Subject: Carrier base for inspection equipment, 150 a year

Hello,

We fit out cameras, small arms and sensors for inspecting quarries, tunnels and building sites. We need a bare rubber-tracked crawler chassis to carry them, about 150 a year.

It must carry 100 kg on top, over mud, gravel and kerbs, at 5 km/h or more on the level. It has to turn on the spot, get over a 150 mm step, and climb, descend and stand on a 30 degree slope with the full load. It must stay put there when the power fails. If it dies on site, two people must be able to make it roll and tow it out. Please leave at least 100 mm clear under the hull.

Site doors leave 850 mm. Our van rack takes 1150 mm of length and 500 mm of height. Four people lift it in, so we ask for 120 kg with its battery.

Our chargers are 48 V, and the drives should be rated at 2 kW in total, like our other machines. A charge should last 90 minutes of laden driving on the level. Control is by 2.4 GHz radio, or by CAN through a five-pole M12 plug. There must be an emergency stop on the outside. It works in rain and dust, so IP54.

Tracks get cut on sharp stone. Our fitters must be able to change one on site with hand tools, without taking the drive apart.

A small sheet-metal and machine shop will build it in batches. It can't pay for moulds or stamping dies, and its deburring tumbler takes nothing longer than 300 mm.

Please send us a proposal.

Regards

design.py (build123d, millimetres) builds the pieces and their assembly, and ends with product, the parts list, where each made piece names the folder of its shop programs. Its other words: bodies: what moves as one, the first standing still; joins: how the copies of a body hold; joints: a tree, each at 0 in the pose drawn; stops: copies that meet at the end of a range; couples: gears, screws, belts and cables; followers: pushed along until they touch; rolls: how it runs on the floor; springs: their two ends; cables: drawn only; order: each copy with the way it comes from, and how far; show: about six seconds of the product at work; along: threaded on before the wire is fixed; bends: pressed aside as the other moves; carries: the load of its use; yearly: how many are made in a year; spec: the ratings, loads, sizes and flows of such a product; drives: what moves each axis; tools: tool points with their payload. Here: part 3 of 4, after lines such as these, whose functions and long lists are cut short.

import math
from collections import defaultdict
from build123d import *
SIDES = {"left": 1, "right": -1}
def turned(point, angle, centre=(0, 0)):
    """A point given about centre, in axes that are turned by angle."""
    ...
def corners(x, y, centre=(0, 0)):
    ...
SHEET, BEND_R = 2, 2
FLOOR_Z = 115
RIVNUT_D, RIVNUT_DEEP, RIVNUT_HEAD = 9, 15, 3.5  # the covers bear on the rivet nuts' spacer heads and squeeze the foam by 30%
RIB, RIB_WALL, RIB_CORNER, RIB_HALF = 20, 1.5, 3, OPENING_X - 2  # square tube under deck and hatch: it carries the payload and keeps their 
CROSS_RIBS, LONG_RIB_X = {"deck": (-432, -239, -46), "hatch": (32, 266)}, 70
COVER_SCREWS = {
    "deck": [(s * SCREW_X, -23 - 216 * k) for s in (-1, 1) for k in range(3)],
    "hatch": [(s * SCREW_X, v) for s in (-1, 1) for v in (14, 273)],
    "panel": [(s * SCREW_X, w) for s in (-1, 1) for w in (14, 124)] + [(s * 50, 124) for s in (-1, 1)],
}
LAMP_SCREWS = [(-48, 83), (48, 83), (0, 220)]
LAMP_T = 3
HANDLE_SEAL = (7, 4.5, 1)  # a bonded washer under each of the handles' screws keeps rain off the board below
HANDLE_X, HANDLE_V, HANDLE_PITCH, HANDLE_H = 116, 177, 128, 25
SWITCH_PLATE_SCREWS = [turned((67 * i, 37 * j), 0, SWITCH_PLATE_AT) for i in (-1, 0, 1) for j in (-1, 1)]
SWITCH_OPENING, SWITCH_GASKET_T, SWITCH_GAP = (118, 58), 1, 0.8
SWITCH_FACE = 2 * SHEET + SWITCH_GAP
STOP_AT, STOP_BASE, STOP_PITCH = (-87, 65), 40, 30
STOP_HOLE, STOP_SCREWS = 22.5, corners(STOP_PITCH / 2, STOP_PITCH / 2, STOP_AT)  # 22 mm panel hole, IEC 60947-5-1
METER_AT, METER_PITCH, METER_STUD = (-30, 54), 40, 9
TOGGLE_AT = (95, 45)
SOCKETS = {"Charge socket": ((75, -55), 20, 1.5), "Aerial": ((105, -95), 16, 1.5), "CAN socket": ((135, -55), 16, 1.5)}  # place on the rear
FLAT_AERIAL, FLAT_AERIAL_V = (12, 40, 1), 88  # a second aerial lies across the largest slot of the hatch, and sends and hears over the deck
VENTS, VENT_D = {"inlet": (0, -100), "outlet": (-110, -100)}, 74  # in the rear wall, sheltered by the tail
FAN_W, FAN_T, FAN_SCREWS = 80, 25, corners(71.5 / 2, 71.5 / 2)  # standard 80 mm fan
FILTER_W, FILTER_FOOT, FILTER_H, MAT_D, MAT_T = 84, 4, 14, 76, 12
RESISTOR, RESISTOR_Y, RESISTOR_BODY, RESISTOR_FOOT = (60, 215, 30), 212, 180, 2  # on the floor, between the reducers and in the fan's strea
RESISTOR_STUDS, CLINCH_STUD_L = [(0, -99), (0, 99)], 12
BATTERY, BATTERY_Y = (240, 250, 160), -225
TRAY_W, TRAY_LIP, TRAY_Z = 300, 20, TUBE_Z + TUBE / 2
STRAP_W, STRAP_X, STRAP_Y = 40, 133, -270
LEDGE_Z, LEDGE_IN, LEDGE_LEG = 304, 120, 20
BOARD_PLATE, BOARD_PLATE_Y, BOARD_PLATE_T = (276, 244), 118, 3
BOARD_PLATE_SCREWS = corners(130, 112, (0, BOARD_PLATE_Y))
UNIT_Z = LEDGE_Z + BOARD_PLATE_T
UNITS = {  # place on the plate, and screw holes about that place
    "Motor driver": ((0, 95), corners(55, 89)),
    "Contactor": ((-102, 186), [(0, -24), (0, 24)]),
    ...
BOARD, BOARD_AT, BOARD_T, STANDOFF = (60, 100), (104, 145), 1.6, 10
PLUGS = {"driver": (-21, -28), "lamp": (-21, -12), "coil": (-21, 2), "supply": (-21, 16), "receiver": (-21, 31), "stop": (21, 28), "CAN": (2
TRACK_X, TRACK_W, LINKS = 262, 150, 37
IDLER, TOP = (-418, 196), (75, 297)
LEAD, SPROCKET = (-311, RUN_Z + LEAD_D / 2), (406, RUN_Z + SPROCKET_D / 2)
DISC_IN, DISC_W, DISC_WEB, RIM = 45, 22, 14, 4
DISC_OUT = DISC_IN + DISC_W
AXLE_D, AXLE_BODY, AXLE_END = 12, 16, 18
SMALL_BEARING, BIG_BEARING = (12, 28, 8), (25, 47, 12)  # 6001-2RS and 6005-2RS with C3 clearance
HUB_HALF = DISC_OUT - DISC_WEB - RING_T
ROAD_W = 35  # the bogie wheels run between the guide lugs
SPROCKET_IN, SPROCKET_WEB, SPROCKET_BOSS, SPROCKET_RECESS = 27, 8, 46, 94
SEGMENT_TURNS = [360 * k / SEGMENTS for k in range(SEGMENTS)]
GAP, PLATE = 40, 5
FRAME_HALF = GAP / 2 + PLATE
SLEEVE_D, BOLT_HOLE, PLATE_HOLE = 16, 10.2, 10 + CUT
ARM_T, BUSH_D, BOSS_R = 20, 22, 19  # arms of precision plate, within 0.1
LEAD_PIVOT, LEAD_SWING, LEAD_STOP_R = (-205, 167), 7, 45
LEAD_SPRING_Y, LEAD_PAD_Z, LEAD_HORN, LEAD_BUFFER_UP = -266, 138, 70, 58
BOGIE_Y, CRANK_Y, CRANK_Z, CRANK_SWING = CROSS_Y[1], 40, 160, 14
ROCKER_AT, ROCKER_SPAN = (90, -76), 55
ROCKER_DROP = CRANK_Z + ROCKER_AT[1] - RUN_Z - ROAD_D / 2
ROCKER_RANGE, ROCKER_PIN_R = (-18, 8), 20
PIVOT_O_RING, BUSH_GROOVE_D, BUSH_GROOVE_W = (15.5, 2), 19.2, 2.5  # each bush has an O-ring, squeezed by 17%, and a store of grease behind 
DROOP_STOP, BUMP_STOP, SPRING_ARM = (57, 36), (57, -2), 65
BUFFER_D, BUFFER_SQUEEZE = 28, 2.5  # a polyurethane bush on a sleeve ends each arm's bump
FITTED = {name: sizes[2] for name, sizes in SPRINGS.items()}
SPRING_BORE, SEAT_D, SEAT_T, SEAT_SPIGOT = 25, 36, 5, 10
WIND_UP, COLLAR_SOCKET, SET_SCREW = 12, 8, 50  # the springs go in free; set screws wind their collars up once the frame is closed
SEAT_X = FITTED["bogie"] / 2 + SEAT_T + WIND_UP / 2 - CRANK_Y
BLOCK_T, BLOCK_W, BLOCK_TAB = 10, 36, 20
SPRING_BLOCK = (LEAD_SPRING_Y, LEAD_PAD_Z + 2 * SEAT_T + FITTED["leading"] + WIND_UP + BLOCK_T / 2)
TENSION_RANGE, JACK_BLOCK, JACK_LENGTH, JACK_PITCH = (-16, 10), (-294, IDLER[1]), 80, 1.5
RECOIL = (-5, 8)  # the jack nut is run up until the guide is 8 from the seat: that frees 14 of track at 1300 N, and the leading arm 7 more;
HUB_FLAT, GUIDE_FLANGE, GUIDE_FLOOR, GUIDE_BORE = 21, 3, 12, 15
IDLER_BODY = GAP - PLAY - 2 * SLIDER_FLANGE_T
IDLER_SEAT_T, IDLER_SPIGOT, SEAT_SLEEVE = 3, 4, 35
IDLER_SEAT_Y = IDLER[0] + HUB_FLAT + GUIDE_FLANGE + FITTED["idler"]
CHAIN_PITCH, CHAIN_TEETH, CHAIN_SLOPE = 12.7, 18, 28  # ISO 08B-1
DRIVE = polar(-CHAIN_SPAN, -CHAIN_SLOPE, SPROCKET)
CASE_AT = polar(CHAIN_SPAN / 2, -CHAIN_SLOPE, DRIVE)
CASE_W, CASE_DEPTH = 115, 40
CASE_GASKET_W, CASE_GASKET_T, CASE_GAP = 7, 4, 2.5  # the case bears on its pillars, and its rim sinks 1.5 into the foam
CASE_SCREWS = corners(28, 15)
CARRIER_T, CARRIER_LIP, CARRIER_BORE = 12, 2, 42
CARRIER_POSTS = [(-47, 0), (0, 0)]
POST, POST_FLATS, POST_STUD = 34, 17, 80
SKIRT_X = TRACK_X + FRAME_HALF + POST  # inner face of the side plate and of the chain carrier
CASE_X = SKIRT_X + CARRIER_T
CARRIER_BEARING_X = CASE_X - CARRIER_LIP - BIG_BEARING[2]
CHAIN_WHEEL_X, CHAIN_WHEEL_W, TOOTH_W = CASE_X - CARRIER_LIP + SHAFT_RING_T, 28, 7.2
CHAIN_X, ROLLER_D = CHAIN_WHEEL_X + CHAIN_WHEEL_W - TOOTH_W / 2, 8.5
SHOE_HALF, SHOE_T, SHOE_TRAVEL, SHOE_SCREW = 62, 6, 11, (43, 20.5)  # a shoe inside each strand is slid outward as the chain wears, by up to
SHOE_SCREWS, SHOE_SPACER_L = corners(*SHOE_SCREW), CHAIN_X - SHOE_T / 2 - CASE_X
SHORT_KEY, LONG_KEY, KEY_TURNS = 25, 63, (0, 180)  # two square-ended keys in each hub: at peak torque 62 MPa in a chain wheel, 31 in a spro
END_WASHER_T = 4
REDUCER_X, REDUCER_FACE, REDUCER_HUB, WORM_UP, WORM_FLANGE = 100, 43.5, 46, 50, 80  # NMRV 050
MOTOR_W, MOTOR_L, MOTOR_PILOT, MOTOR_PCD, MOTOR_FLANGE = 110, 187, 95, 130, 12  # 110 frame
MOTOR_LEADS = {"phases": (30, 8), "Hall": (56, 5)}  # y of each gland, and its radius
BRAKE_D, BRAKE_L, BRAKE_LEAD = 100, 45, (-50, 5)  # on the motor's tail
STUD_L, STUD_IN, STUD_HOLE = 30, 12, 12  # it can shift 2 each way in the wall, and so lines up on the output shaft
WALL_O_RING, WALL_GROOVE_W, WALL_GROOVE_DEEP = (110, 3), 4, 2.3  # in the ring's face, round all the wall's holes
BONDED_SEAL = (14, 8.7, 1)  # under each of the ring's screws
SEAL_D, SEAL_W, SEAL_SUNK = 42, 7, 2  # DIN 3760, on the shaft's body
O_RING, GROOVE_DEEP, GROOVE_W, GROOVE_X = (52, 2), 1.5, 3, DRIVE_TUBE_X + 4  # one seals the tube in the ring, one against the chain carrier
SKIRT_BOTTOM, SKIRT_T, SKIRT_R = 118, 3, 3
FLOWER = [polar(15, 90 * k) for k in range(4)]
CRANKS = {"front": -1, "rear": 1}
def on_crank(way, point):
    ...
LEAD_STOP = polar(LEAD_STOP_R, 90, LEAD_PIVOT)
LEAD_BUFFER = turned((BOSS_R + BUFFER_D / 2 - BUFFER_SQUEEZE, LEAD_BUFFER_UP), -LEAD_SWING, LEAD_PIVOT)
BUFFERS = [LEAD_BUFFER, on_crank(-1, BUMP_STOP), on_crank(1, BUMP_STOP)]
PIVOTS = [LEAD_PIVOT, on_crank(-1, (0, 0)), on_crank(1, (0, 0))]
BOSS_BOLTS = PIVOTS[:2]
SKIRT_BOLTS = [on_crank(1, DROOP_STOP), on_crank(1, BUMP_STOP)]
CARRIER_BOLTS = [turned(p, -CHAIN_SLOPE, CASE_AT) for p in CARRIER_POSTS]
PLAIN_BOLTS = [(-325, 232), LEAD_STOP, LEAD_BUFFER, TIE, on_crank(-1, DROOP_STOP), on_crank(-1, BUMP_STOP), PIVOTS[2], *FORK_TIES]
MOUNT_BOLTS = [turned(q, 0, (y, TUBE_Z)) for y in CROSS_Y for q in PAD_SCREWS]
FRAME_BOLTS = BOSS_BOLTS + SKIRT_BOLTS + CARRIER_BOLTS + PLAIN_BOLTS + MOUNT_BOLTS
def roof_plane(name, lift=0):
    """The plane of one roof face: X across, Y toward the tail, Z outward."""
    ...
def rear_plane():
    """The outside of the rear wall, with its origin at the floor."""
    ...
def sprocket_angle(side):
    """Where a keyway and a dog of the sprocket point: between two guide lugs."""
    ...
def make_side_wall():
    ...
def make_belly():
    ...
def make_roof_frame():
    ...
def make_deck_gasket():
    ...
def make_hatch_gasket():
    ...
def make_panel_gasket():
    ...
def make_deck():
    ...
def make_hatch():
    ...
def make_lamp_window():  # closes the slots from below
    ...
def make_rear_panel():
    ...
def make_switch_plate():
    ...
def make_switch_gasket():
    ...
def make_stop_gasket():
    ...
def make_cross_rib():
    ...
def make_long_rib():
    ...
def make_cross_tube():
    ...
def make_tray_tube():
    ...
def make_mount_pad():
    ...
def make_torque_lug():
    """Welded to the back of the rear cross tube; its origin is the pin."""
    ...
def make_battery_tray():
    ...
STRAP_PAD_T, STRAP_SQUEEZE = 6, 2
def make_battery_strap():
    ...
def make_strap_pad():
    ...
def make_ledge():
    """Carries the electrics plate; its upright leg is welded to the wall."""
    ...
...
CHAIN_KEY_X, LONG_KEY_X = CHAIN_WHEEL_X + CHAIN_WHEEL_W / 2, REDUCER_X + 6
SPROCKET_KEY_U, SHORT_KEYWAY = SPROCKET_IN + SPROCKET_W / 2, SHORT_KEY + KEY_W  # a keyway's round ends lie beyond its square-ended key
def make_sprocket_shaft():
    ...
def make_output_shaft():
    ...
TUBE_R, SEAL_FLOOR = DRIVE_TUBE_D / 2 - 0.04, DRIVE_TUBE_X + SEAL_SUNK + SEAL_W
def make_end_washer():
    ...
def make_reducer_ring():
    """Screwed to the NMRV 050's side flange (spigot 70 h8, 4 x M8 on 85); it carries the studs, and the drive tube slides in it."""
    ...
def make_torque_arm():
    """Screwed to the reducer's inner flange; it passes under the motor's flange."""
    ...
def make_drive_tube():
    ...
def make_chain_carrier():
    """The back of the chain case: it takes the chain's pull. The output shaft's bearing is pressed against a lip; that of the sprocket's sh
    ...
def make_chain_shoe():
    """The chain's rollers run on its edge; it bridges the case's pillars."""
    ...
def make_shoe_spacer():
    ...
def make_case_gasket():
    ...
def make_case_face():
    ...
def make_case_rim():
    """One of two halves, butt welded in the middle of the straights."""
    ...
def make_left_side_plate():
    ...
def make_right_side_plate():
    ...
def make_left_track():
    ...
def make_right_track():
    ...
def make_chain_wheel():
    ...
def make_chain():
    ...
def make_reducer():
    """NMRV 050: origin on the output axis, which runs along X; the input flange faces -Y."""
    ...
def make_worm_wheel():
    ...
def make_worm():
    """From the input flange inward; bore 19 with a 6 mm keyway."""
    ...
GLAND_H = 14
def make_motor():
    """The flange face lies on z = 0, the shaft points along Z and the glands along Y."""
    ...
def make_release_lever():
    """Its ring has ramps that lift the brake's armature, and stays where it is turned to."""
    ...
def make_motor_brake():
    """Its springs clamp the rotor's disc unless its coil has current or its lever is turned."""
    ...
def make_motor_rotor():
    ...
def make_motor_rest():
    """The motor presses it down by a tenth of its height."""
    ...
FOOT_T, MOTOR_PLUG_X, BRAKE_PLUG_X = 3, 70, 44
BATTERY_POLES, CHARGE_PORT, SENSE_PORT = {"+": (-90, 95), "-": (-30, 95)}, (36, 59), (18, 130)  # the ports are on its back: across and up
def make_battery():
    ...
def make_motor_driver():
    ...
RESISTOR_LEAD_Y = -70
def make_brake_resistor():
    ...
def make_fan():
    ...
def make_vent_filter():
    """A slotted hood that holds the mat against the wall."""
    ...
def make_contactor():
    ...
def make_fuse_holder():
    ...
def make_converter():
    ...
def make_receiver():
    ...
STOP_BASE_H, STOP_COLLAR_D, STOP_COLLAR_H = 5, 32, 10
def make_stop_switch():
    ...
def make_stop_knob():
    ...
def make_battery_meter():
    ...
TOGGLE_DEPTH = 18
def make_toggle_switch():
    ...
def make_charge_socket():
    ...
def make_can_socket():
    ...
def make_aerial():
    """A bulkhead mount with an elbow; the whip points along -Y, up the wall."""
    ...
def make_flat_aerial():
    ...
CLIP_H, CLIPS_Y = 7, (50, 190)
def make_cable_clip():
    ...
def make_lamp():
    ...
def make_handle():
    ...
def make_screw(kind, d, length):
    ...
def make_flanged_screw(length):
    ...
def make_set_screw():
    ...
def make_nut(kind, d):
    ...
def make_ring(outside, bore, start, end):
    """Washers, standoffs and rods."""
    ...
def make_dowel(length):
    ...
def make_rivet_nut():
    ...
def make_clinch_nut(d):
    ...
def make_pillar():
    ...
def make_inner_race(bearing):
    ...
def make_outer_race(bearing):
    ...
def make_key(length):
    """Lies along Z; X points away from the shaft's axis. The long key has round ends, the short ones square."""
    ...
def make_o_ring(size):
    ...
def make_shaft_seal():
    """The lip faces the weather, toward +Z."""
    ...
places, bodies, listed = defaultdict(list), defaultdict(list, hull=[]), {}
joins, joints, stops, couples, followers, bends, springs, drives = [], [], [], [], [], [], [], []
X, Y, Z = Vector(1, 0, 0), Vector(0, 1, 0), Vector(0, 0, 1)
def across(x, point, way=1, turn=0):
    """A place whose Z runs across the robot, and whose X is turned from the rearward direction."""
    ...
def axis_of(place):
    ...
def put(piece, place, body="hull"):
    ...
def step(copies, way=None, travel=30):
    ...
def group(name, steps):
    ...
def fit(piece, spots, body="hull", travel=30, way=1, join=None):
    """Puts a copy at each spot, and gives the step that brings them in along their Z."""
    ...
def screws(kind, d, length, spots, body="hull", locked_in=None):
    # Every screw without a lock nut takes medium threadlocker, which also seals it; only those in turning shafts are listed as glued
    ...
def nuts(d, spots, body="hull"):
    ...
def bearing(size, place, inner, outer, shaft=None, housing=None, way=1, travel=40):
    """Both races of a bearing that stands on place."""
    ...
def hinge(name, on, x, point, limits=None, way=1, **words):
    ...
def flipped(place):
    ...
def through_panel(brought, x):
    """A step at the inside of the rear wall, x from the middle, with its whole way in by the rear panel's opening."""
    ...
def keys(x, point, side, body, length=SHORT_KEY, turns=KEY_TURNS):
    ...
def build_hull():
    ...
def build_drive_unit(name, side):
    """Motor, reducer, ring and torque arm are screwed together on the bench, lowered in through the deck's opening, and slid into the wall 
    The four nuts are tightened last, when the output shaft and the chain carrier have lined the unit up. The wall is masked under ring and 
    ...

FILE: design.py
def build_running_gear(name, side):
    """One track's frame with its wheels, arms and springs. It is built on the outer plate, lying flat, over its bolts, with all springs free."""
    out, mid, track_copy = X * side, side * TRACK_X, f"{name.capitalize()} track-1"
    before, wind_up, sprocket = [], [], f"{name} sprocket"
    halves = {-1: [], 1: []}  # the inner discs go on at the bench, the outer ones after the track

    def at(u, point, way=1, turn=0):
        return across(mid + side * u, point, side * way, turn)

    def follows_track(joint, wheel):
        # The track lies on both halves of the sprocket and on both discs of the idler.
        half = f"{'Sprocket' if 'road' in joint else 'Outer sprocket'}-{1 + (side < 0)}"
        drive, driver = (f"{name} idler", f"Idler disc-{2 - side}") if "top" in joint else (sprocket, half)
        couples.append({"follows": joint, "drive": drive, "between": [wheel, driver], "belt": track_copy})

    def live_axle(joint, on, hub, point):
        axle = put("Wheel axle", at(0, point), joint)
        hinge(joint, on, mid, point)
        return [step(axle, out, 150), *[bearing(6001, at(w * (HUB_HALF - SMALL_BEARING[2]), point, w), joint, on, axle, hub, travel=50) for w in (1, -1)]]

    def wheel_discs(joint, piece, point, turn):
        for w, steps in halves.items():
            disc = fit(piece, [at(w * DISC_IN, point, w, turn)], joint, 50)
            steps += [fit("Axle ring", [at(w * HUB_HALF, point, w)], joint, 45), disc,
                      fit("Washer M12", [at(w * DISC_OUT, point, w)], joint), nuts(12, [at(w * (DISC_OUT + 2.5), point, w)], joint)]
        follows_track(joint, disc["put"][0])

    def bushes(arm, body, point):
        groove = ARM_T / 2 + BUSH_GROOVES["O-ring"] + BUSH_GROOVE_W / 2
        return [s for w in (1, -1) for s in (fit("Pivot bush", [at(w * ARM_T / 2, point, w)], body, join=(arm, "press")), fit("Pivot O-ring", [at(w * groove, point, w)], body))]

    def collar(place, body):
        """Its set screw and lock nut wait until the frame is closed."""
        screw = flipped(place * Pos(0, 0, COLLAR_SOCKET - SET_SCREW))
        wind_up.append(fit("Set screw M10x50", [screw], body, SET_SCREW + 5))
        return put("Spring collar", place, body)

    def block_at(point, way):
        return put("Cross block", Plane((mid, *point), tuple(X.cross(way)), tuple(way)).location)

    def forward(y):
        return Plane((mid, y, IDLER[1]), X, -Y).location

    # The sleeves space the two plates; the pivots' are stainless, and run in bronze bushes with their grease sealed in. Those of the mounting bolts stand on slave pins until these go in.
    sleeves = {point: put("Pivot sleeve", at(0, point)) if point in PIVOTS else put("Sleeve", at(-GAP / 2, point)) for point in FRAME_BOLTS}
    buffers = {point: put("Buffer", at(-GAP / 2, point)) for point in BUFFERS}

    # sprung idler: the jack nut moves the spring's seat along the rod, and the spring pushes guide, hub and sliders along the slots
    slide, recoil, jack = f"{name} tensioner", f"{name} recoil", f"{name} jack nut"
    hub, flat = put("Idler hub", at(0, IDLER), recoil), flipped(forward(IDLER[0] + HUB_FLAT))
    sliders = {w: put("Idler slider", at(w * IDLER_BODY / 2, IDLER, w), recoil) for w in (1, -1)}
    guide, coil = put("Idler guide", flat, recoil), put("Idler spring", forward(IDLER_SEAT_Y))
    seat, nut = put("Idler seat", forward(IDLER_SEAT_Y + IDLER_SEAT_T), slide), put("Jack nut", flipped(forward(IDLER_SEAT_Y + IDLER_SEAT_T)), jack)
    rod, turns = put("Jack rod", flipped(forward(JACK_BLOCK[0] + BLOCK_T / 2))), 360 / JACK_PITCH
    along = {"at": [mid, *IDLER], "axis": [0, 1, 0]}
    # This is the self-locking nut's working range; it backs off as far as the block, which frees the spring for a change of track
    joints.append({"name": jack, "type": "screw", "on": "hull", "moves": jack, **along, "pitch": JACK_PITCH, "range": [v * turns for v in TENSION_RANGE]})
    joints.append({"name": slide, "type": "slide", "on": "hull", "moves": slide, **along, "range": list(TENSION_RANGE)})
    joints.append({"name": recoil, "type": "slide", "on": slide, "moves": recoil, **along, "range": list(RECOIL), "after": {jack: (TENSION_RANGE[0] - RECOIL[0]) * turns}})
    followers.append({"joint": slide, "between": [seat, nut], "toward": 1})
    stops.append({"joint": recoil, "at": RECOIL[1], "between": [guide, seat]})
    springs.append({"copy": coil, "from": [slide, [mid, IDLER_SEAT_Y, IDLER[1]]], "to": [recoil, [mid, IDLER_SEAT_Y - FITTED["idler"], IDLER[1]]]})
    jack_block = block_at(JACK_BLOCK, Y)
    joins.append([rod, jack_block, "glue"])  # high-strength threadlocker
    before.append(group(f"{name} jack", [step(jack_block), step(rod, Y, JACK_LENGTH + 5), step(nut, -Y, 50), step(seat, -Y, 40)]))
    before.append(group(f"{name} idler", [step(hub), *live_axle(f"{name} idler", recoil, hub, IDLER), step(guide, Y), screws("ISO7380", 8, 20, [flat * Pos(0, 0, GUIDE_FLOOR)], recoil),
                                          step(coil, Y, 60), step(f"@{name} jack", Y, 40)]))

    hub = put("Top hub", at(0, TOP))
    before.append(group(f"{name} top hub", [step(hub), *live_axle(f"{name} top wheel", "hull", hub, TOP)]))

    # leading arm and its spring
    body = f"{name} leading arm"
    arm, hub = put("Leading arm", across(mid, LEAD_PIVOT), body), put("Leading hub", at(0, LEAD), body)
    joins.append([hub, arm, "press"])
    hinge(body, "hull", mid, LEAD_PIVOT, (0, LEAD_SWING), -1)
    stops.extend({"joint": body, "at": angle, "between": [arm, sleeves[LEAD_STOP]]} for angle in (0, LEAD_SWING))
    bends.append([buffers[LEAD_BUFFER], arm])
    foot = Pos(mid, LEAD_SPRING_Y, LEAD_PAD_Z)
    head = flipped(foot * Pos(0, 0, FITTED["leading"] + 2 * SEAT_T))
    coil, spring_block = put("Leading spring", foot * Pos(0, 0, SEAT_T)), block_at(SPRING_BLOCK, Z)
    springs.append({"copy": coil, "from": [body, list((foot * Pos(0, 0, SEAT_T)).position)], "to": ["hull", list((head * Pos(0, 0, SEAT_T)).position)]})
    before.append(group(body, [step(arm), step(hub, -out, 70), *bushes(arm, body, LEAD_PIVOT), *live_axle(f"{name} leading wheel", body, hub, LEAD),
                               fit("Spring seat", [foot], body), screws("ISO4762", 8, 20, [foot * Pos(0, 0, SEAT_T)], body), step(coil, Z), step(collar(head, "hull"), Z)]))
    wind_up.append(fit("Thin nut M10", [Pos(mid, *SPRING_BLOCK) * Pos(0, 0, BLOCK_T / 2)]))

    # two cranks with a spring between them, each with a rocker on two road wheels
    faces, collars = {}, {}
    for end, way in CRANKS.items():
        body, rocker = f"{name} {end} crank", f"{name} {end} rocker"
        pivot, pin, turn = on_crank(way, (0, 0)), on_crank(way, ROCKER_AT), 90 - 90 * way
        crank = put("Bogie crank", across(mid, pivot, way, turn), body)
        face, back = (Plane((mid, *on_crank(way, (x, SPRING_ARM))), X, -way * Y).location for x in (SEAT_X - WIND_UP / 2, CRANK_BACK))
        faces[end], collars[end] = [body, list((face * Pos(0, 0, SEAT_T)).position)], collar(face, body)
        wind_up.append(fit("Thin nut M10", [flipped(back)], body))
        plates = [put("Rocker plate", across(mid + side * w * (GAP + PLATE) / 2, pin, way, turn), rocker) for w in (-1, 1)]
        dowel = put("Stop pin", at(-FRAME_HALF, on_crank(way, ROCKER_PIN)), body)
        joins.append([dowel, crank, "press"])
        hinge(body, "hull", mid, pivot, (0, CRANK_SWING), way)
        hinge(rocker, body, mid, pin, ROCKER_RANGE, way, after={body: CRANK_SWING}, holds_by="load")
        buffer = buffers[on_crank(way, BUMP_STOP)]
        stops.extend({"joint": body, "at": angle, "between": [crank, stop]} for angle, stop in ((0, sleeves[on_crank(way, DROOP_STOP)]), (CRANK_SWING, buffer)))
        bends.append([buffer, crank])
        stops.extend({"joint": rocker, "at": angle, "between": [plates[0], dowel]} for angle in ROCKER_RANGE)
        centres = {f"{name} road wheel {2 + way + (w + 1) // 2}": (pin[0] + w * ROCKER_SPAN, pin[1] - ROCKER_DROP) for w in (-1, 1)}
        for joint, centre in centres.items():
            wheel, axle = put("Road wheel", at(0, centre), joint), put("Road axle", at(0, centre), rocker)
            hinge(joint, rocker, mid, centre)
            follows_track(joint, wheel)
            before.append(group(joint, [step(wheel), step(axle, out, 70), *[s for w in (1, -1) for s in (
                bearing(6001, at(w * (ROAD_W / 2 - SMALL_BEARING[2]), centre, w), rocker, joint, axle, wheel), fit("Axle ring", [at(w * ROAD_W / 2, centre, w)], rocker))]]))
        before.append(group(f"{name} {end} bogie", [
            step(crank), *bushes(crank, body, pivot), *bushes(crank, body, pin), step(dowel, out, 50), fit("Pivot sleeve", [at(0, pin)], rocker, 45),
            step(plates[0], -out), *[step(f"@{joint}", out, 70) for joint in centres], step(plates[1], out),
            screws("ISO4762", 10, 65, [at(FRAME_HALF, pin)], rocker), nuts(10, [at(-FRAME_HALF, pin, -1)], rocker),
            *[fit("Flanged screw M8x12", [at(w * FRAME_HALF, centre, w) for centre in centres.values()], rocker) for w in (1, -1)]]))
    coil = put("Bogie spring", Plane(tuple(faces["front"][1]), z_dir=(0, 1, 0)).location)
    springs.append({"copy": coil, "from": faces["front"], "to": faces["rear"]})
    before.append(group(f"{name} bogie spring", [step(coil), step(collars["front"], -Y), step(collars["rear"], Y)]))

    # sprocket shaft in its hub
    angle = sprocket_angle(side)
    hub, shaft = put("Sprocket hub", at(0, SPROCKET)), put("Sprocket shaft", at(0, SPROCKET, 1, angle), sprocket)
    hinge(sprocket, "hull", mid, SPROCKET)
    before.append(group(f"{name} sprocket hub", [step(hub), step(shaft, out, 90), *[bearing(6005, at(w * SHOULDER, SPROCKET, w), sprocket, "hull", shaft, hub, travel=95) for w in (1, -1)]]))

    inner, outer = (put(piece, across(mid + side * w * (GAP + PLATE) / 2 - PLATE / 2, (0, 0))) for piece, w in (("Inner frame plate", -1), ("Outer frame plate", 1)))
    joins.extend([hub, plate, "press"] for plate in (inner, outer))
    posts = SKIRT_BOLTS + CARRIER_BOLTS
    stops.extend({"joint": joint, "at": end, "between": [sliders[-1], inner]} for joint, end in ((slide, TENSION_RANGE[0]), (slide, TENSION_RANGE[1]), (recoil, RECOIL[0])))
    steps = [step(outer), screws("ISO4762", 10, 65, [at(FRAME_HALF, q) for q in PLAIN_BOLTS]),
             fit("Plate boss", [at(FRAME_HALF, q) for q in BOSS_BOLTS]), screws("ISO4762", 10, 90, [at(FRAME_HALF + BOSS_SEAT, q) for q in BOSS_BOLTS]),
             fit("Post", [at(FRAME_HALF, q) for q in posts]), fit("Post stud", [at(-POST_STUD / 2, q, -1) for q in posts], travel=POST_STUD),
             step(sleeves.values(), -out, 70), step(buffers.values(), -out, 70), step(spring_block, -out, 60), step(sliders[1], -out, 60),
             *[step(f"@{name} {part}", -out, 130) for part in ("idler", "top hub", "leading arm", "front bogie", "rear bogie", "bogie spring", "sprocket hub")],
             step(sliders[-1], -out, 80), step(inner, -out, 90), nuts(10, [at(-FRAME_HALF, q, -1) for q in PLAIN_BOLTS + BOSS_BOLTS + posts]), *wind_up]
    for joint, piece, point, turn in (("idler", "Idler disc", IDLER, 33), ("leading wheel", "Leading disc", LEAD, 7), ("top wheel", "Top disc", TOP, 55)):
        wheel_discs(f"{name} {joint}", piece, point, turn)
    for w, piece in ((-1, "Sprocket"), (1, "Outer sprocket")):
        steps += [fit("Shaft ring", [at(w * (FRAME_HALF - 2), SPROCKET, w)], sprocket, 85), *keys(mid + side * w * SPROCKET_KEY_U, SPROCKET, side, sprocket)]
        halves[w].append(fit(piece, [at(w * SPROCKET_IN, SPROCKET, w, angle)], sprocket, 85))
    rim = at(DISC_IN, SPROCKET, 1, angle)
    halves[1] += [fit("Rim segment", [rim * Rot(0, 0, turn) for turn in SEGMENT_TURNS], sprocket), screws("ISO7380", 6, 20, [rim * Pos(*q, SPROCKET_WEB) for q in RIM_SCREWS], sprocket)]
    steps += [*halves[-1], fit("End washer", [at(-SPROCKET_OUT, SPROCKET, -1)], sprocket), screws("ISO7380", 8, 20, [at(-SPROCKET_OUT - END_WASHER_T, SPROCKET, -1)], sprocket, shaft)]
    put(f"{name.capitalize()} track", across(mid, (0, 0)))
    # A track is changed with the drive in place. With the robot on blocks, the jack nut is backed off, and the side plate and three outer discs come off. So do two rim
    # segments, each turned to the rear, and the third is turned to the front. The lugs then slide out through the sprocket's pockets, under the road wheels and over the chain case.
    return [*before, group(f"{name} running gear", steps), step(f"@{name} running gear", out, 190), screws("ISO4762", 10, 60, [at(FRAME_HALF, q) for q in MOUNT_BOLTS]),
            {"put": [track_copy], "in_place": "wound"},
            *halves[1]]


def build_final_drive(name, side):
    """Output shaft and its tube, side plate, chain and case."""
    out, angle, sprocket, body = X * side, sprocket_angle(side), f"{name} sprocket", f"{name} output shaft"
    ends = {body: DRIVE, sprocket: SPROCKET}

    def at(x, point, turn=0):
        return across(side * x, point, side, turn)

    def on_case(x, points):
        return [at(x, turned(q, -CHAIN_SLOPE, CASE_AT)) for q in points]

    carrier, tube = put("Chain carrier", at(SKIRT_X, CASE_AT, -CHAIN_SLOPE)), put("Drive tube", at(0, DRIVE))
    steps = [group(body, [step(put("Output shaft", at(0, DRIVE, angle), body)), *keys(side * LONG_KEY_X, DRIVE, side, body, LONG_KEY, [0])]), step(f"@{body}", out, 280),
             group(f"{name} drive tube", [step(tube), fit("Shaft seal", [at(SEAL_FLOOR - SEAL_W, DRIVE)], way=-1, join=(tube, "press")),
                                          fit("O-ring", [at(GROOVE_X + GROOVE_W / 2, DRIVE)], way=-1), fit("O-ring", [at(SKIRT_X - GROOVE_DEEP / 2, DRIVE)])]),
             step(f"@{name} drive tube", out, 220),
             step(put(f"{name.capitalize()} side plate", across(side * SKIRT_X, (0, 0))), out, 60),
             screws("ISO7380", 4, 10, [at(SKIRT_X + SKIRT_T, turned(q, 0, LEAD_PIVOT)) for q in FLOWER]), screws("ISO4017", 10, 16, [at(SKIRT_X + SKIRT_T, q) for q in SKIRT_BOLTS]),
             fit("Shaft ring", [at(TRACK_X + SPROCKET_OUT, SPROCKET)], sprocket, 50), bearing(6005, at(CARRIER_BEARING_X, SPROCKET), sprocket, "hull", travel=50),
             group(f"{name} carrier", [step(carrier), bearing(6005, at(CARRIER_BEARING_X, DRIVE), body, "hull", None, carrier, -1),
                                       fit("Case pillar", on_case(CASE_X, CASE_SCREWS)), fit("Case gasket", [at(CASE_X, CASE_AT, -CHAIN_SLOPE)], join=(carrier, "glue"))]),
             step(f"@{name} carrier", out, 50), screws("ISO4762", 10, 25, on_case(CASE_X, CARRIER_POSTS))]
    wheels = []
    for (joint, point), piece in zip(ends.items(), ("Output shaft", "Sprocket shaft")):
        shaft = next(copy for copy in bodies[joint] if copy.startswith(piece))
        steps += [fit("Shaft ring", [at(CASE_X - CARRIER_LIP, point)], joint, 35), *keys(side * CHAIN_KEY_X, point, side, joint),
                  wheel := fit("Chain wheel", [at(CHAIN_WHEEL_X, point, angle)], joint),
                  fit("End washer", [at(CHAIN_WHEEL_X + CHAIN_WHEEL_W, point)], joint), screws("ISO7380", 8, 20, [at(CHAIN_WHEEL_X + CHAIN_WHEEL_W + END_WASHER_T, point)], joint, shaft)]
        wheels += wheel["put"]
    chain = put("Chain", across(side * CHAIN_X, CASE_AT, 1, -CHAIN_SLOPE))
    couples.append({"follows": body, "drive": sprocket, "between": wheels, "belt": chain})
    face = put("Case face", at(CASE_X + CASE_DEPTH, CASE_AT, -CHAIN_SLOPE))
    rims = [put("Case rim", at(CASE_X + CASE_GAP, CASE_AT, turn - CHAIN_SLOPE)) for turn in (0, 180)]
    joins.extend([[rims[0], face, "weld"], [rims[1], face, "weld"], [*rims, "weld"]])  # TIG, ground flush
    steps += [fit("Shoe spacer", on_case(CASE_X, SHOE_SCREWS)), fit("Chain shoe", [at(CASE_X + SHOE_SPACER_L, CASE_AT, turn - CHAIN_SLOPE) for turn in (0, 180)]),
              fit("Flanged screw M8x40", on_case(CHAIN_X + SHOE_T / 2, SHOE_SCREWS), travel=45)]
    # The sealed case is packed with grease.
    return [*steps, {"put": [chain], "in_place": "wound"}, group(f"{name} case", [step(face), step(rims[0], -out), step(rims[1], -out)]), step(f"@{name} case", out, 50),
            screws("ISO7380", 5, 10, on_case(CASE_X + CASE_DEPTH + SHEET, CASE_SCREWS))]


BATTERY_Z = TRAY_Z + SHEET
BOARD_Z = UNIT_Z - BOARD_PLATE_T + STANDOFF
LAMP_V = 128


def cover_plane(name, lift=0):
    """The underside of a cover."""
    return roof_plane(name, RIVNUT_HEAD + lift).location


def build_cooling():
    """The brake resistor, and a fan that blows filtered air over it and along the drives to the battery."""
    floor = Pos(0, RESISTOR_Y, FLOOR_Z + SHEET)
    steps = [{"put": [put("Brake resistor", floor)], "path": [[0, 0, 60], [0, -90, 0], [0, 0, 240]]}, nuts(5, [floor * Pos(*q, RESISTOR_FOOT) for q in RESISTOR_STUDS])]
    inlet, outlet = (rear_plane().location * Pos(*at) for at in VENTS.values())
    for vent, length in ((inlet, 40), (outlet, 16)):
        steps += [step([put("Vent filter", vent), put("Filter mat", vent)], axis_of(vent)), screws("ISO7380", 4, length, [vent * Pos(*q, FILTER_FOOT) for q in FAN_SCREWS])]
    steps += [through_panel(nuts(4, [flipped(outlet * Pos(*q, -SHEET)) for q in FAN_SCREWS]), VENTS["outlet"][0]),
              fit("Fan", [flipped(inlet * Pos(0, 0, -SHEET))], travel=38), nuts(4, [flipped(inlet * Pos(*q, -SHEET - FAN_T)) for q in FAN_SCREWS])]
    return steps


def build_electrics():
    plate = put("Electrics plate", Pos(0, 0, UNIT_Z - BOARD_PLATE_T))
    steps = [step(plate), fit("Standoff", [Pos(*q, UNIT_Z - BOARD_PLATE_T) for q in STANDOFFS], way=-1, join=(plate, "press")),
             fit("Clinch nut M4", [flipped(Pos(*q, LEDGE_Z)) for q in UNIT_SCREWS], join=(plate, "press")),
             fit("Cable clip", [flipped(Pos(CHARGE_PORT[0], y, LEDGE_Z)) for y in CLIPS_Y], join=(plate, "glue")),
             *[fit(name, [Pos(*at, UNIT_Z)], travel=60) for name, (at, _) in UNITS.items()], screws("ISO4762", 4, 10, [Pos(*q, UNIT_Z + FOOT_T) for q in UNIT_SCREWS]),
             fit("Control board", [Pos(*BOARD_AT, BOARD_Z)]), screws("ISO7380", 3, 6, [Pos(*q, BOARD_Z + BOARD_T) for q in STANDOFFS])]
    strap, pad = put("Battery strap", Pos(0, STRAP_Y, BATTERY_Z + RIVNUT_HEAD)), put("Strap pad", Pos(0, STRAP_Y, BATTERY_Z + BATTERY[2] - STRAP_SQUEEZE))
    joins.append([pad, strap, "glue"])
    return [group("electrics", steps), step("@electrics", Z, 130), screws("ISO7380", 6, 10, [Pos(*q, UNIT_Z) for q in BOARD_PLATE_SCREWS]),
            fit("Battery", [Pos(0, BATTERY_Y, BATTERY_Z)], travel=260), group("strap", [step(strap), step(pad, -Z, 170)]), step("@strap", Z, 240),
            screws("ISO7380", 6, 16, [Pos(s * STRAP_X, STRAP_Y, BATTERY_Z + RIVNUT_HEAD + SHEET) for s in (-1, 1)])]


def ribbed(name, cover):
    """Steps that stitch a cover's ribs under it, by TIG, before it is painted."""
    middle, down, rows = cover_plane(name, -RIB / 2), -axis_of(cover_plane(name)), CROSS_RIBS[name]
    across_ribs = [put("Cross rib", middle * Pos(0, v) * Rot(0, 90, 0)) for v in rows]
    joins.extend([rib, cover, "weld"] for rib in across_ribs)
    steps = [step(cover), step(across_ribs, down)]
    for k in range(len(rows) - 1) if name == "deck" else ():
        pair = [put("Long rib", middle * Pos(s * LONG_RIB_X, (rows[k] + rows[k + 1]) / 2) * Rot(90, 0, 0)) for s in (-1, 1)]
        joins.extend([rib, other, "weld"] for rib in pair for other in (cover, *across_ribs[k:k + 2]))
        steps.append(step(pair, down))
    return steps


def build_covers():
    under, top, back, face = (cover_plane("panel", lift) for lift in (0, SHEET, SHEET + SWITCH_GAP, SWITCH_FACE))
    panel, plate = put("Rear panel", under), put("Switch plate", back)
    switches = [step(plate), fit("Stop gasket", [face]), step([put(piece, face * Pos(*STOP_AT, SWITCH_GAP)) for piece in ("Stop switch", "Stop knob")], axis_of(face), 40),
                screws("ISO7380", 4, 16, [face * Pos(*q, SWITCH_GAP + STOP_BASE_H) for q in STOP_SCREWS]), nuts(4, [flipped(back * Pos(*q)) for q in STOP_SCREWS]),
                fit("Battery meter", [face * Pos(*METER_AT)]), nuts(4, [flipped(back * Pos(METER_AT[0] + s * METER_PITCH / 2, METER_AT[1])) for s in (-1, 1)])]
    steps = {"panel": [step(panel), fit("Clinch nut M4", [flipped(under * Pos(*q)) for q in SWITCH_PLATE_SCREWS], join=(panel, "press")),
                       fit("Toggle switch", [top * Pos(*TOGGLE_AT)], way=-1), fit("Thin nut M6", [top * Pos(*TOGGLE_AT)]),
                       fit("Switch gasket", [top]), step("@switches", axis_of(face), 40), screws("ISO7380", 4, 8, [face * Pos(*q) for q in SWITCH_PLATE_SCREWS])],
             "deck": ribbed("deck", put("Deck", cover_plane("deck")))}
    under, top, below = (cover_plane("hatch", lift) for lift in (0, SHEET, -LAMP_T))
    hatch, window = put("Hatch", under), put("Lamp window", below)
    feet = [flipped(under * Pos(*q)) for q in corners(HANDLE_X, HANDLE_PITCH / 2, (0, HANDLE_V))]
    joins.append([window, hatch, "glue"])  # bedded in clear silicone against rain
    steps["hatch"] = [*ribbed("hatch", hatch), fit("Handle", [top * Pos(s * HANDLE_X, HANDLE_V) for s in (-1, 1)]),
                      fit("Bonded seal M4", feet), screws("ISO7380", 4, 10, [foot * Pos(0, 0, HANDLE_SEAL[2]) for foot in feet]),
                      step(window, -axis_of(under)), screws("ISO7380", 5, 12, [top * Pos(*q) for q in LAMP_SCREWS]), nuts(5, [flipped(below * Pos(*q)) for q in LAMP_SCREWS]),
                      *[fit(piece, [flipped(below * Pos(0, v))], join=(window, "glue")) for piece, v in (("Lamp", LAMP_V), ("Flat aerial", FLAT_AERIAL_V))]]
    order = [group("switches", switches)]
    for name, built in steps.items():
        way = axis_of(cover_plane(name))
        order += [group(name, built), step(f"@{name}", way, 60), screws("ISO7380", 6, 16, [cover_plane(name, SHEET) * Pos(*q) for q in COVER_SCREWS[name]])]
    return order


order = build_hull()
for build in (build_drive_unit, build_running_gear, build_final_drive):
    for side_name, side_sign in SIDES.items():
        order += build(side_name, side_sign)
order += build_cooling() + build_electrics() + build_covers()


# ================================================================ cables
def cable(d, colour, *points):
    """A cable through corner points, each turned with as wide a bend as its legs allow."""
    points = [Vector(p) for p in points]
    ways = [(b - a).normalized() for a, b in zip(points, points[1:])]
    through = [(points[0], ways[0])]
    for k in range(1, len(points) - 1):
        legs = [(points[k] - points[k + j]).length * (1 if k + j in (0, len(points) - 1) else 0.5) for j in (-1, 1)]
        reach = min(*legs, 8 * d)
        through += [(points[k] - ways[k - 1] * reach, ways[k - 1]), (points[k] + ways[k] * reach, ways[k])]
    through.append((points[-1], ways[-1]))
    kept = [(p, w) for k, (p, w) in enumerate(through) if k == 0 or (p - through[k - 1][0]).length > 0.01]
    return {"d": d, "finish": f"{colour} plastic", "through": [["hull", [round(v, 2) for v in p], [round(v, 3) for v in w]] for p, w in kept]}


def leads(colours, apart, *points):
    """Thin single cores side by side."""
    return [cable(1.2, colour, *[Vector(p) + apart * (k - (len(colours) - 1) / 2) for p in points]) for k, colour in enumerate(colours)]


def on_unit(name, x, y, z):
    return *turned((x, y), 0, UNITS[name][0]), UNIT_Z + z


def from_plug(name, z):
    at = turned(PLUGS[name], 0, BOARD_AT)
    return (*at, BOARD_Z + BOARD_T), (*at, z)


def to_panel(at, lift, lead=22):
    return [(cover_plane("panel", lift - back) * Pos(*at)).position for back in (lead, 0)]


def to_socket(name):
    return [(rear_plane().location * Pos(*SOCKETS[name][0], -depth)).position for depth in (46, 16)]


def to_fan():
    return [(rear_plane().location * Pos(*VENTS["inlet"]) * Pos(0, -FAN_W / 2 - up, -SHEET - FAN_T + 5)).position for up in (20, 0)]


def under_hatch(depth, *points):
    return [(cover_plane("hatch", -depth - drop) * Pos(x, v)).position for x, v, drop in points]


def from_port(port, out):
    return [(port[0], BATTERY_Y + BATTERY[1] / 2 + y, BATTERY_Z + port[1]) for y in (8, out)]


def from_pole(pole):
    x, y = BATTERY_POLES[pole]
    return [(x, BATTERY_Y + y + out, BATTERY_Z + BATTERY[2] + 10) for out in (9, 45)]


def motor_lead(side, lead, d, colour, z):
    y = MOTOR_LEADS[lead][0]
    return cable(d, colour, (side * REDUCER_X, y, DRIVE[1] + WORM_UP + MOTOR_W / 2 + GLAND_H), (side * REDUCER_X, y, UNIT_Z + z), (side * MOTOR_PLUG_X, y, UNIT_Z + z))


def brake_lead(side):
    x, y, z = side * REDUCER_X, BRAKE_LEAD[0], UNIT_Z + 18
    return cable(5, "black", (x, y, DRIVE[1] + WORM_UP + BRAKE_D / 2 + GLAND_H), (x, y, z), (side * BRAKE_PLUG_X, y, z), on_unit("Motor driver", side * BRAKE_PLUG_X, -92, 18))


# 48 V power rail: battery (15 cells, 54.8 V when full, 25 Ah, 100 A BMS) > 80 A fuse > 100 A contactor > two-channel driver, on 16 mm2; the minus goes straight to the driver.
#   Each motor (24 A rated, 63 A peak) has three 4 mm2 silicone cores in a braid to its channel, and a cable for its Hall sensors and winding thermistor.
#   The driver keeps the battery's current under 100 A. It brakes into the battery up to 54 V (the charger stops at 53.3, the BMS at 54.8), and above that its chopper
#   switches in the 1.5 ohm resistor: 36 A and 1.9 kW, where a laden 30 degree descent at full speed gives 1.1 kW. The resistor takes that for 50 s; then its thermal switch,
#   in the same cable, has the driver slow to 0.4 m/s. Of its own accord, the driver sets the brakes only when it has ramped down to a standstill.
#   Each brake (48 V, 0.5 A) has a four-core cable to a brake output of the driver, fed from behind the contactor:
#   stop button, toggle switch, a blown fuse or the BMS each let its springs close. Two cores go to its lever's switch, and a released brake bars the drive.
#   A sense lead takes the pack's thermistor to the driver, which cuts its current back from 50 C and ramps to a stop at 58, before the BMS opens at 60.
# 48 V control rail: 3 A fuse > toggle switch > converter, battery meter and the driver's key input, which precharges it before the contactor closes.
#   The charge socket (10 A) goes to the battery's fused charge port.
# 12 V rail, 5 A from the converter: the fan (0.3 A) and the control board (1.1 A fuse), and from that the contactor's coil (0.3 A) and the lamp (0.1 A).
#   The stop button's closed contact lies in series with the coil and the driver's enable input, so it cuts both drives without the processor, which also reads it.
#   No two sockets on the board take the same plug.
# 5 V (0.15 A) and 3.3 V rails on the board: receiver (S.BUS), processor and CAN transceiver; CAN goes to the driver and to the rear socket, a coaxial cable to each aerial.
#   A TVS array guards the CAN bus at each of its two sockets on the board.
# A laden run on the level loses 210 W, brake coils included. The skin sheds 5.6 W/K and the fan's 20 m3/h through its filters 6.4: a rise of 18 K, or 25 in the sun.
#   Full power loses 600 W and is a short-time rating: the 28 kg of motors and reducers take up ten minutes of it with a rise of 25 K, and the driver also cuts back when it or a winding is hot.
# The leads of lamp and flat aerial have loops, so that the hatch can be lifted and they unplugged. Grey, black, yellow and violet cables of 3 mm and more have several cores,
# but for the battery's minus; the plugs on their ends are left out
cables = [
    cable(7, "red", *from_pole("+"), on_unit("Fuse holder", 0, -110, 43), on_unit("Fuse holder", 0, -22, 43)),
    cable(7, "red", on_unit("Fuse holder", 0, 22, 43), on_unit("Contactor", -11, -18, 43)),
    cable(7, "red", on_unit("Contactor", 11, -18, 43), on_unit("Motor driver", -91, 32, 43)),
    cable(7, "black", *from_pole("-"), on_unit("Motor driver", -30, -115, 31), on_unit("Motor driver", -30, -92, 31)),
    *[motor_lead(side, *lead) for side in SIDES.values() for lead in (("phases", 9, "orange", 31), ("Hall", 5, "grey", 28))],
    *[brake_lead(side) for side in SIDES.values()],
    cable(7, "grey", *[(0, RESISTOR_Y + RESISTOR_LEAD_Y, z) for z in (FLOOR_Z + SHEET + RESISTOR[2] + GLAND_H, 220)], (0, -35, 265), on_unit("Motor driver", 0, -130, 18), on_unit("Motor driver", 0, -92, 18)),
    cable(3, "grey", *from_port(SENSE_PORT, 35), on_unit("Motor driver", SENSE_PORT[0], -130, 18), on_unit("Motor driver", SENSE_PORT[0], -92, 18)),
    *leads(("red", "black"), 2.5 * X, on_unit("Converter", 18, 4, 26), on_unit("Converter", 18, 30, 26), (-7, 256, 296), *to_fan()),
    cable(2.5, "red", on_unit("Fuse holder", -16, 12, 33), (-129, 262, 339.5), (20, 278, 340), *to_panel((TOGGLE_AT[0] - 4, TOGGLE_AT[1]), SHEET - TOGGLE_DEPTH)),
    cable(2.5, "red", on_unit("Converter", -18, 14, 26), (-43, 252, 332.5), (60, 252, 315), *to_panel((TOGGLE_AT[0] + 4, TOGGLE_AT[1]), SHEET - TOGGLE_DEPTH, 32)),
    *[cable(2.5, colour, on_unit("Converter", x - 18, 6, 26), on_unit("Motor driver", x - 43, 91, 26)) for x, colour in ((-2, "black"), (2, "red"))],
    *leads(("red", "black"), 2.5 * X, on_unit("Converter", -18, 10, 30), on_unit("Converter", -18, 10, 39), (-36, 272, 346), *to_panel(METER_AT, SWITCH_FACE - 10, 30)),
    cable(4, "black", *from_plug("supply", 348), (70, 200, 348), on_unit("Converter", 55, 0, 26), on_unit("Converter", 23, 0, 26)),
    cable(4, "yellow", *from_plug("stop", 342), (125, 256, 342), (110, 262, 284), *to_panel(STOP_AT, SWITCH_FACE + SWITCH_GAP - 34, 28)),
    cable(4, "black", *from_plug("coil", 363), (20, 195, 363), on_unit("Contactor", 42, 12, 41), on_unit("Contactor", 6, 12, 41)),
    *leads(("black", "red", "white"), 2.5 * Y, *from_plug("receiver", 341), on_unit("Receiver", 10, -6, 34.5), on_unit("Receiver", 10, -6, 22)),
    cable(4, "violet", *from_plug("driver", UNIT_Z + 32), on_unit("Motor driver", 73, -8, 32)),
    cable(4, "violet", *from_plug("CAN", 344), (142, 200, 344), (138, 266, 344), (135, 318, 300), *to_socket("CAN socket")),
    cable(3, "black", *from_plug("lamp", 372), (112, 15, 372), *under_hatch(LAMP_T + 2.5, (68, 40, 12), (68, LAMP_V, 8), (50, LAMP_V, 0), (35, LAMP_V, 0))),
    cable(2, "black", on_unit("Receiver", 10, 8, 22), on_unit("Receiver", 10, 8, 33), (70, 250, UNIT_Z + 33), (75, 308, 292), *to_socket("Aerial")),

    cable(2, "black", on_unit("Receiver", -10, 8, 22), on_unit("Receiver", -10, 8, 52), (48, 185, 369), (48, 30, 366), (18, 30, 366),
          *under_hatch(LAMP_T + FLAT_AERIAL[2], (18, FLAT_AERIAL_V, 16), (0, FLAT_AERIAL_V, 16), (0, FLAT_AERIAL_V, 0))),
    cable(6, "black", *from_port(CHARGE_PORT, 75), *[(CHARGE_PORT[0], y, LEDGE_Z - CLIP_H) for y in (10, 245)], (CHARGE_PORT[0], 296, 232), *to_socket("Charge socket")),
]


def copies(name, shape):
    return [shape.moved(place) for place in places[name]]


if __name__ == "__main__":
    assembly = Compound(children=[
        *copies("Belly", make_belly()),  # Belly
        *copies("Roof frame", make_roof_frame()),  # Roof frame
        *copies("Side wall", make_side_wall()),  # Side wall
        *copies("Cross tube", make_cross_tube()),  # Cross tube
        *copies("Tray tube", make_tray_tube()),  # Tray tube
        *copies("Battery tray", make_battery_tray()),  # Battery tray
        *copies("Ledge", make_ledge()),  # Ledge
        *copies("Mount pad", make_mount_pad()),  # Mount pad
        *copies("Torque lug", make_torque_lug()),  # Torque lug
        *copies("Deck gasket", make_deck_gasket()),  # Deck gasket
        *copies("Hatch gasket", make_hatch_gasket()),  # Hatch gasket
        *copies("Panel gasket", make_panel_gasket()),  # Panel gasket
        *copies("Reducer ring", make_reducer_ring()),  # Reducer ring
        *copies("Torque arm", make_torque_arm()),  # Torque arm
        *copies("Drive tube", make_drive_tube()),  # Drive tube
        *copies("Sleeve", make_sleeve()),  # Sleeve
        *copies("Pivot sleeve", make_pivot_sleeve()),  # Pivot sleeve
        *copies("Idler hub", make_idler_hub()),  # Idler hub
        *copies("Idler slider", make_idler_slider()),  # Idler slider
        *copies("Idler guide", make_idler_guide()),  # Idler guide
        *copies("Idler spring", make_idler_spring()),  # Idler spring
        *copies("Idler seat", make_idler_seat()),  # Idler seat
        *copies("Cross block", make_cross_block()),  # Cross block
        *copies("Wheel axle", make_wheel_axle()),  # Wheel axle
        *copies("Top hub", make_top_hub()),  # Top hub
        *copies("Leading arm", make_leading_arm()),  # Leading arm
        *copies("Leading hub", make_leading_hub()),  # Leading hub
        *copies("Leading spring", make_leading_spring()),  # Leading spring
        *copies("Bogie spring", make_bogie_spring()),  # Bogie spring
        *copies("Spring seat", make_spring_seat()),  # Spring seat
        *copies("Spring collar", make_spring_collar()),  # Spring collar
        *copies("Pivot bush", make_pivot_bush()),  # Pivot bush
        *copies("Bogie crank", make_bogie_crank()),  # Bogie crank
        *copies("Rocker plate", make_rocker_plate()),  # Rocker plate
        *copies("Road wheel", make_road_wheel()),  # Road wheel
        *copies("Road axle", make_road_axle()),  # Road axle
        *copies("Axle ring", make_axle_ring()),  # Axle ring
        *copies("Sprocket hub", make_sprocket_hub()),  # Sprocket hub
        *copies("Sprocket shaft", make_sprocket_shaft()),  # Sprocket shaft
        *copies("Inner frame plate", make_inner_frame_plate()),  # Inner frame plate
        *copies("Outer frame plate", make_outer_frame_plate()),  # Outer frame plate
        *copies("Plate boss", make_plate_boss()),  # Plate boss
        *copies("Post", make_post()),  # Post
        *copies("Idler disc", make_idler_disc()),  # Idler disc
        *copies("Leading disc", make_leading_disc()),  # Leading disc
        *copies("Top disc", make_top_disc()),  # Top disc
        *copies("Shaft ring", make_shaft_ring()),  # Shaft ring
        *copies("Sprocket", make_sprocket()),  # Sprocket
        *copies("Outer sprocket", make_outer_sprocket()),  # Outer sprocket
        *copies("Rim segment", make_rim_segment()),  # Rim segment
        *copies("End washer", make_end_washer()),  # End washer
        *copies("Output shaft", make_output_shaft()),  # Output shaft
        *copies("Chain carrier", make_chain_carrier()),  # Chain carrier
        *copies("Case gasket", make_case_gasket()),  # Case gasket
        *copies("Chain shoe", make_chain_shoe()),  # Chain shoe
        *copies("Shoe spacer", make_shoe_spacer()),  # Shoe spacer
        *copies("Left side plate", make_left_side_plate()),  # Left side plate
        *copies("Case face", make_case_face()),  # Case face
        *copies("Case rim", make_case_rim()),  # Case rim
        *copies("Right side plate", make_right_side_plate()),  # Right side plate
        *copies("Electrics plate", make_electrics_plate()),  # Electrics plate
        *copies("Control board", make_control_board()),  # Control board
        *copies("Battery strap", make_battery_strap()),  # Battery strap
        *copies("Strap pad", make_strap_pad()),  # Strap pad
        *copies("Rear panel", make_rear_panel()),  # Rear panel
        *copies("Switch plate", make_switch_plate()),  # Switch plate
        *copies("Switch gasket", make_switch_gasket()),  # Switch gasket
        *copies("Stop gasket", make_stop_gasket()),  # Stop gasket
        *copies("Deck", make_deck()),  # Deck
        *copies("Hatch", make_hatch()),  # Hatch
        *copies("Cross rib", make_cross_rib()),  # Cross rib
        *copies("Long rib", make_long_rib()),  # Long rib
        *copies("Lamp window", make_lamp_window()),  # Lamp window
        *copies("Rivet nut", make_rivet_nut()),  # Rivet nut
        *copies("Motor rest", make_motor_rest()),  # Motor rest
        *copies("Charge socket", make_charge_socket()),  # Charge socket
        *copies("CAN socket", make_can_socket()),  # CAN socket
        *copies("Aerial", make_aerial()),  # Aerial
        *copies("Flat aerial", make_flat_aerial()),  # Flat aerial
        *copies("Reducer", make_reducer()),  # Reducer
        *copies("Worm wheel", make_worm_wheel()),  # Worm wheel
        *copies("Worm", make_worm()),  # Worm
        *copies("Motor", make_motor()),  # Motor
        *copies("Motor rotor", make_motor_rotor()),  # Motor rotor
        *copies("Motor brake", make_motor_brake()),  # Motor brake
        *copies("Release lever", make_release_lever()),  # Release lever
        *copies("Key 8x7x25", make_key(SHORT_KEY)),  # Key 8x7x25
        *copies("Left track", make_left_track()),  # Left track
        *copies("Right track", make_right_track()),  # Right track
        *copies("Key 8x7x63", make_key(LONG_KEY)),  # Key 8x7x63
        *copies("Case pillar", make_pillar()),  # Case pillar
        *copies("Chain wheel", make_chain_wheel()),  # Chain wheel
        *copies("Chain", make_chain()),  # Chain
        *copies("Motor driver", make_motor_driver()),  # Motor driver
        *copies("Brake resistor", make_brake_resistor()),  # Brake resistor
        *copies("Fan", make_fan()),  # Fan
        *copies("Vent filter", make_vent_filter()),  # Vent filter
        *copies("Filter mat", make_ring(MAT_D, 0, 0, MAT_T)),  # Filter mat
        *copies("Contactor", make_contactor()),  # Contactor
        *copies("Fuse holder", make_fuse_holder()),  # Fuse holder
        *copies("Converter", make_converter()),  # Converter
        *copies("Receiver", make_receiver()),  # Receiver
        *copies("Battery", make_battery()),  # Battery
        *copies("Stop switch", make_stop_switch()),  # Stop switch
        *copies("Stop knob", make_stop_knob()),  # Stop knob
        *copies("Battery meter", make_battery_meter()),  # Battery meter
        *copies("Toggle switch", make_toggle_switch()),  # Toggle switch
        *copies("Handle", make_handle()),  # Handle
        *copies("Lamp", make_lamp()),  # Lamp
        *copies("Clinch nut M6", make_clinch_nut(6)),  # Clinch nut M6
        *copies("Clinch stud M5", make_ring(5, 0, 0, CLINCH_STUD_L)),  # Clinch stud M5
        *copies("Dowel 10x20", make_dowel(20)),  # Dowel 10x20
        *copies("Thin nut M20", make_nut("ISO4035", 20)),  # Thin nut M20
        *copies("Thin nut M16", make_nut("ISO4035", 16)),  # Thin nut M16
        *copies("Cap screw M8x25", make_screw("ISO4762", 8, 25)),  # Cap screw M8x25
        *copies("O-ring", make_o_ring(O_RING)),  # O-ring
        *copies("Wall O-ring", make_o_ring(WALL_O_RING)),  # Wall O-ring
        *copies("Pivot O-ring", make_o_ring(PIVOT_O_RING)),  # Pivot O-ring
        *copies("Bonded seal M4", make_ring(*HANDLE_SEAL[:2], 0, HANDLE_SEAL[2])),  # Bonded seal M4
        *copies("Bonded seal M8", make_ring(*BONDED_SEAL[:2], 0, BONDED_SEAL[2])),  # Bonded seal M8
        *copies("Shaft seal", make_shaft_seal()),  # Shaft seal
        *copies("Ring stud", make_ring(8, 0, -STUD_L, 0)),  # Ring stud
        *copies("Large washer M8", make_ring(24, 8.4, 0, 2)),  # Large washer M8
        *copies("Post stud", make_ring(10, 0, -POST_STUD, 0)),  # Post stud
        *copies("Buffer", make_ring(BUFFER_D, SLEEVE_D, 0, GAP)),  # Buffer
        *copies("Jack rod", make_ring(10, 0, -JACK_LENGTH, 0)),  # Jack rod
        *copies("Jack nut", make_nut("ISO10511", 10)),  # Jack nut
        *copies("Set screw M10x50", make_set_screw()),  # Set screw M10x50
        *copies("Thin nut M10", make_nut("ISO4035", 10)),  # Thin nut M10
        *copies("Flanged screw M8x12", make_flanged_screw(12)),  # Flanged screw M8x12
        *copies("Flanged screw M8x40", make_flanged_screw(40)),  # Flanged screw M8x40
        *copies("Inner race 6001", make_inner_race(SMALL_BEARING)),  # Inner race 6001
        *copies("Outer race 6001", make_outer_race(SMALL_BEARING)),  # Outer race 6001
        *copies("Locknut M8", make_nut("ISO10511", 8)),  # Locknut M8
        *copies("Cap screw M8x20", make_screw("ISO4762", 8, 20)),  # Cap screw M8x20
        *copies("Stop pin", make_dowel(2 * FRAME_HALF)),  # Stop pin
        *copies("Cap screw M10x65", make_screw("ISO4762", 10, 65)),  # Cap screw M10x65
        *copies("Locknut M10", make_nut("ISO10511", 10)),  # Locknut M10
        *copies("Locknut M12", make_nut("ISO10511", 12)),  # Locknut M12
        *copies("Inner race 6005", make_inner_race(BIG_BEARING)),  # Inner race 6005
        *copies("Outer race 6005", make_outer_race(BIG_BEARING)),  # Outer race 6005
        *copies("Cap screw M10x90", make_screw("ISO4762", 10, 90)),  # Cap screw M10x90
        *copies("Washer M12", make_ring(24, 13, 0, 2.5)),  # Washer M12
        *copies("Button screw M8x20", make_screw("ISO7380", 8, 20)),  # Button screw M8x20
        *copies("Cap screw M10x60", make_screw("ISO4762", 10, 60)),  # Cap screw M10x60
        *copies("Button screw M4x10", make_screw("ISO7380", 4, 10)),  # Button screw M4x10
        *copies("Hexagon bolt M10x16", make_screw("ISO4017", 10, 16)),  # Hexagon bolt M10x16
        *copies("Cap screw M10x25", make_screw("ISO4762", 10, 25)),  # Cap screw M10x25
        *copies("Button screw M5x10", make_screw("ISO7380", 5, 10)),  # Button screw M5x10
        *copies("Standoff", make_ring(4.2, 3, 0, STANDOFF)),  # Standoff
        *copies("Cable clip", make_cable_clip()),  # Cable clip
        *copies("Cap screw M4x10", make_screw("ISO4762", 4, 10)),  # Cap screw M4x10
        *copies("Button screw M3x6", make_screw("ISO7380", 3, 6)),  # Button screw M3x6
        *copies("Button screw M6x10", make_screw("ISO7380", 6, 10)),  # Button screw M6x10
        *copies("Button screw M6x16", make_screw("ISO7380", 6, 16)),  # Button screw M6x16
        *copies("Button screw M6x20", make_screw("ISO7380", 6, 20)),  # Button screw M6x20
        *copies("Button screw M4x16", make_screw("ISO7380", 4, 16)),  # Button screw M4x16
        *copies("Button screw M4x40", make_screw("ISO7380", 4, 40)),  # Button screw M4x40
        *copies("Locknut M4", make_nut("ISO10511", 4)),  # Locknut M4
        *copies("Button screw M4x8", make_screw("ISO7380", 4, 8)),  # Button screw M4x8
        *copies("Clinch nut M4", make_clinch_nut(4)),  # Clinch nut M4
        *copies("Thin nut M6", make_nut("ISO4035", 6)),  # Thin nut M6
        *copies("Button screw M5x12", make_screw("ISO7380", 5, 12)),  # Button screw M5x12
        *copies("Locknut M5", make_nut("ISO10511", 5)),  # Locknut M5
    ])


# ================================================================ product
def thread(d, pitch, start, end, male=False):
    return {"male": male, "d": d, "pitch": pitch, "from": list(start), "to": list(end)}


def axle_threads(profile):
    end = max(z for _, z in profile)
    return [thread(AXLE_D, 1.75, (0, 0, s * end), (0, 0, s * (end - AXLE_END)), True) for s in (-1, 1)]


def made(material, finish, *names, **words):
    return {name: {"folder": name.lower().replace(" ", "_"), "material": material, "finish": finish, **words} for name in names}


def bought(name, finish, grams=None, **words):
    return {"bought": name, "finish": finish, **({"grams": grams} if grams else {}), **words}


def bump(roll, lead=0, front=0, rear=0):
    angles = {"leading arm": lead * LEAD_SWING, "front crank": front * CRANK_SWING, "front rocker": -front * CRANK_SWING, "rear crank": rear * CRANK_SWING, "rear rocker": -rear * CRANK_SWING}
    return {"move": {"roll": roll, **{f"{name} {joint}": angle for name in SIDES for joint, angle in angles.items()}}, "seconds": 0.5, "steady": True}


STAINLESS, STEEL, TURNING, ALLOY = "stainless steel 304", "mild steel S235", "free-cutting steel 11SMnPb30", "aluminium 6061-T6"
HARD_CLINCH = {"material": "stainless steel 420", "finish": "stainless steel"}  # clinch nuts and studs of the hardened grade that is sold for stainless sheet
BLACK, WHITE = "#15171b paint", "#f2f3f5 paint"
REDUCER = "NMRV 050 worm reducer 7.5:1, bore 25, input 19"
MOTOR = "brushless DC motor 48 V 1000 W 1400 rpm, 110 frame, with Hall sensors, winding thermistor and spring-applied brake 48 V 8 N m with latching hand release and its switch"
FILTER = f"louvred vent filter IP54 for an {FAN_W} mm fan, with open-cell mat and panel seal"
STOP = "emergency stop button IP65, 22 mm, on a square base, 1 NC, 10 A"

product = {
    "name": "Rubber-tracked crawler robot chassis",
    "yearly": 150,
    "pieces": {
        **made(STAINLESS, BLACK, "Side wall", "Belly", "Roof frame", "Deck", "Hatch", "Rear panel", "Switch plate", "Battery tray", "Ledge", "Cross rib", "Long rib"),
        **made(STAINLESS, "stainless steel", "Battery strap", "Pivot sleeve"),
        **made(STEEL, BLACK, "Cross tube", "Tray tube", "Mount pad", "Torque lug"),
        **made(ALLOY, "#34373c paint", "Inner frame plate", "Outer frame plate"),
        **made(STEEL, WHITE, "Left side plate", "Right side plate", "Case face", "Case rim"),
        **made(STEEL, "zinc steel", "Rocker plate", "Cross block", "Torque arm"),
        **made(TURNING, "zinc steel", "Sleeve", "Post", "Axle ring", "Shaft ring", "End washer", "Spring collar", "Idler guide", "Idler seat", "Shoe spacer"),
        **made("wear steel 450 HB", "steel", "Chain shoe"),
        **made("steel C45", "blackened steel", "Sprocket shaft", "Output shaft"),
        **made("steel C45", "zinc steel", "Wheel axle", threads=axle_threads(WHEEL_AXLE)),
        **made("steel C45", "zinc steel", "Road axle"),
        **made(ALLOY, "aluminium", "Idler disc", "Leading disc", "Top disc", "Sprocket", "Outer sprocket", inside="black"),
        **made(ALLOY, "aluminium", "Spring seat", "Sprocket hub", "Reducer ring", "Rim segment"),
        **made(ALLOY, "black", "Leading arm", "Bogie crank", "Top hub", "Idler hub", "Leading hub", "Road wheel", "Plate boss", "Drive tube"),
        **made(ALLOY, WHITE, "Chain carrier"),
        **made("aluminium 5052-H32", "aluminium", "Electrics plate"),
        **made("phosphor bronze", "bronze", "Pivot bush"),
        **made("acetal (POM)", "black plastic", "Idler slider"),
        **made("spring steel", "black paint", "Leading spring", "Bogie spring", "Idler spring"),
        **made("foam", "black foam", "Deck gasket", "Hatch gasket", "Panel gasket", "Strap pad"),
        **made("foam", "white foam", "Case gasket"),
        **made("rubber EPDM", "black rubber", "Switch gasket", "Stop gasket"),
        **made("acrylic", "#9fd8f0 plastic", "Lamp window"),
        **made("FR4", "green", "Control board"),
        **{f"{name.capitalize()} track": bought(f"rubber track belt 150 wide, 37 lugs, with aramid cord, {name}", "#26272a rubber", 5300, material="rubber") for name in SIDES},
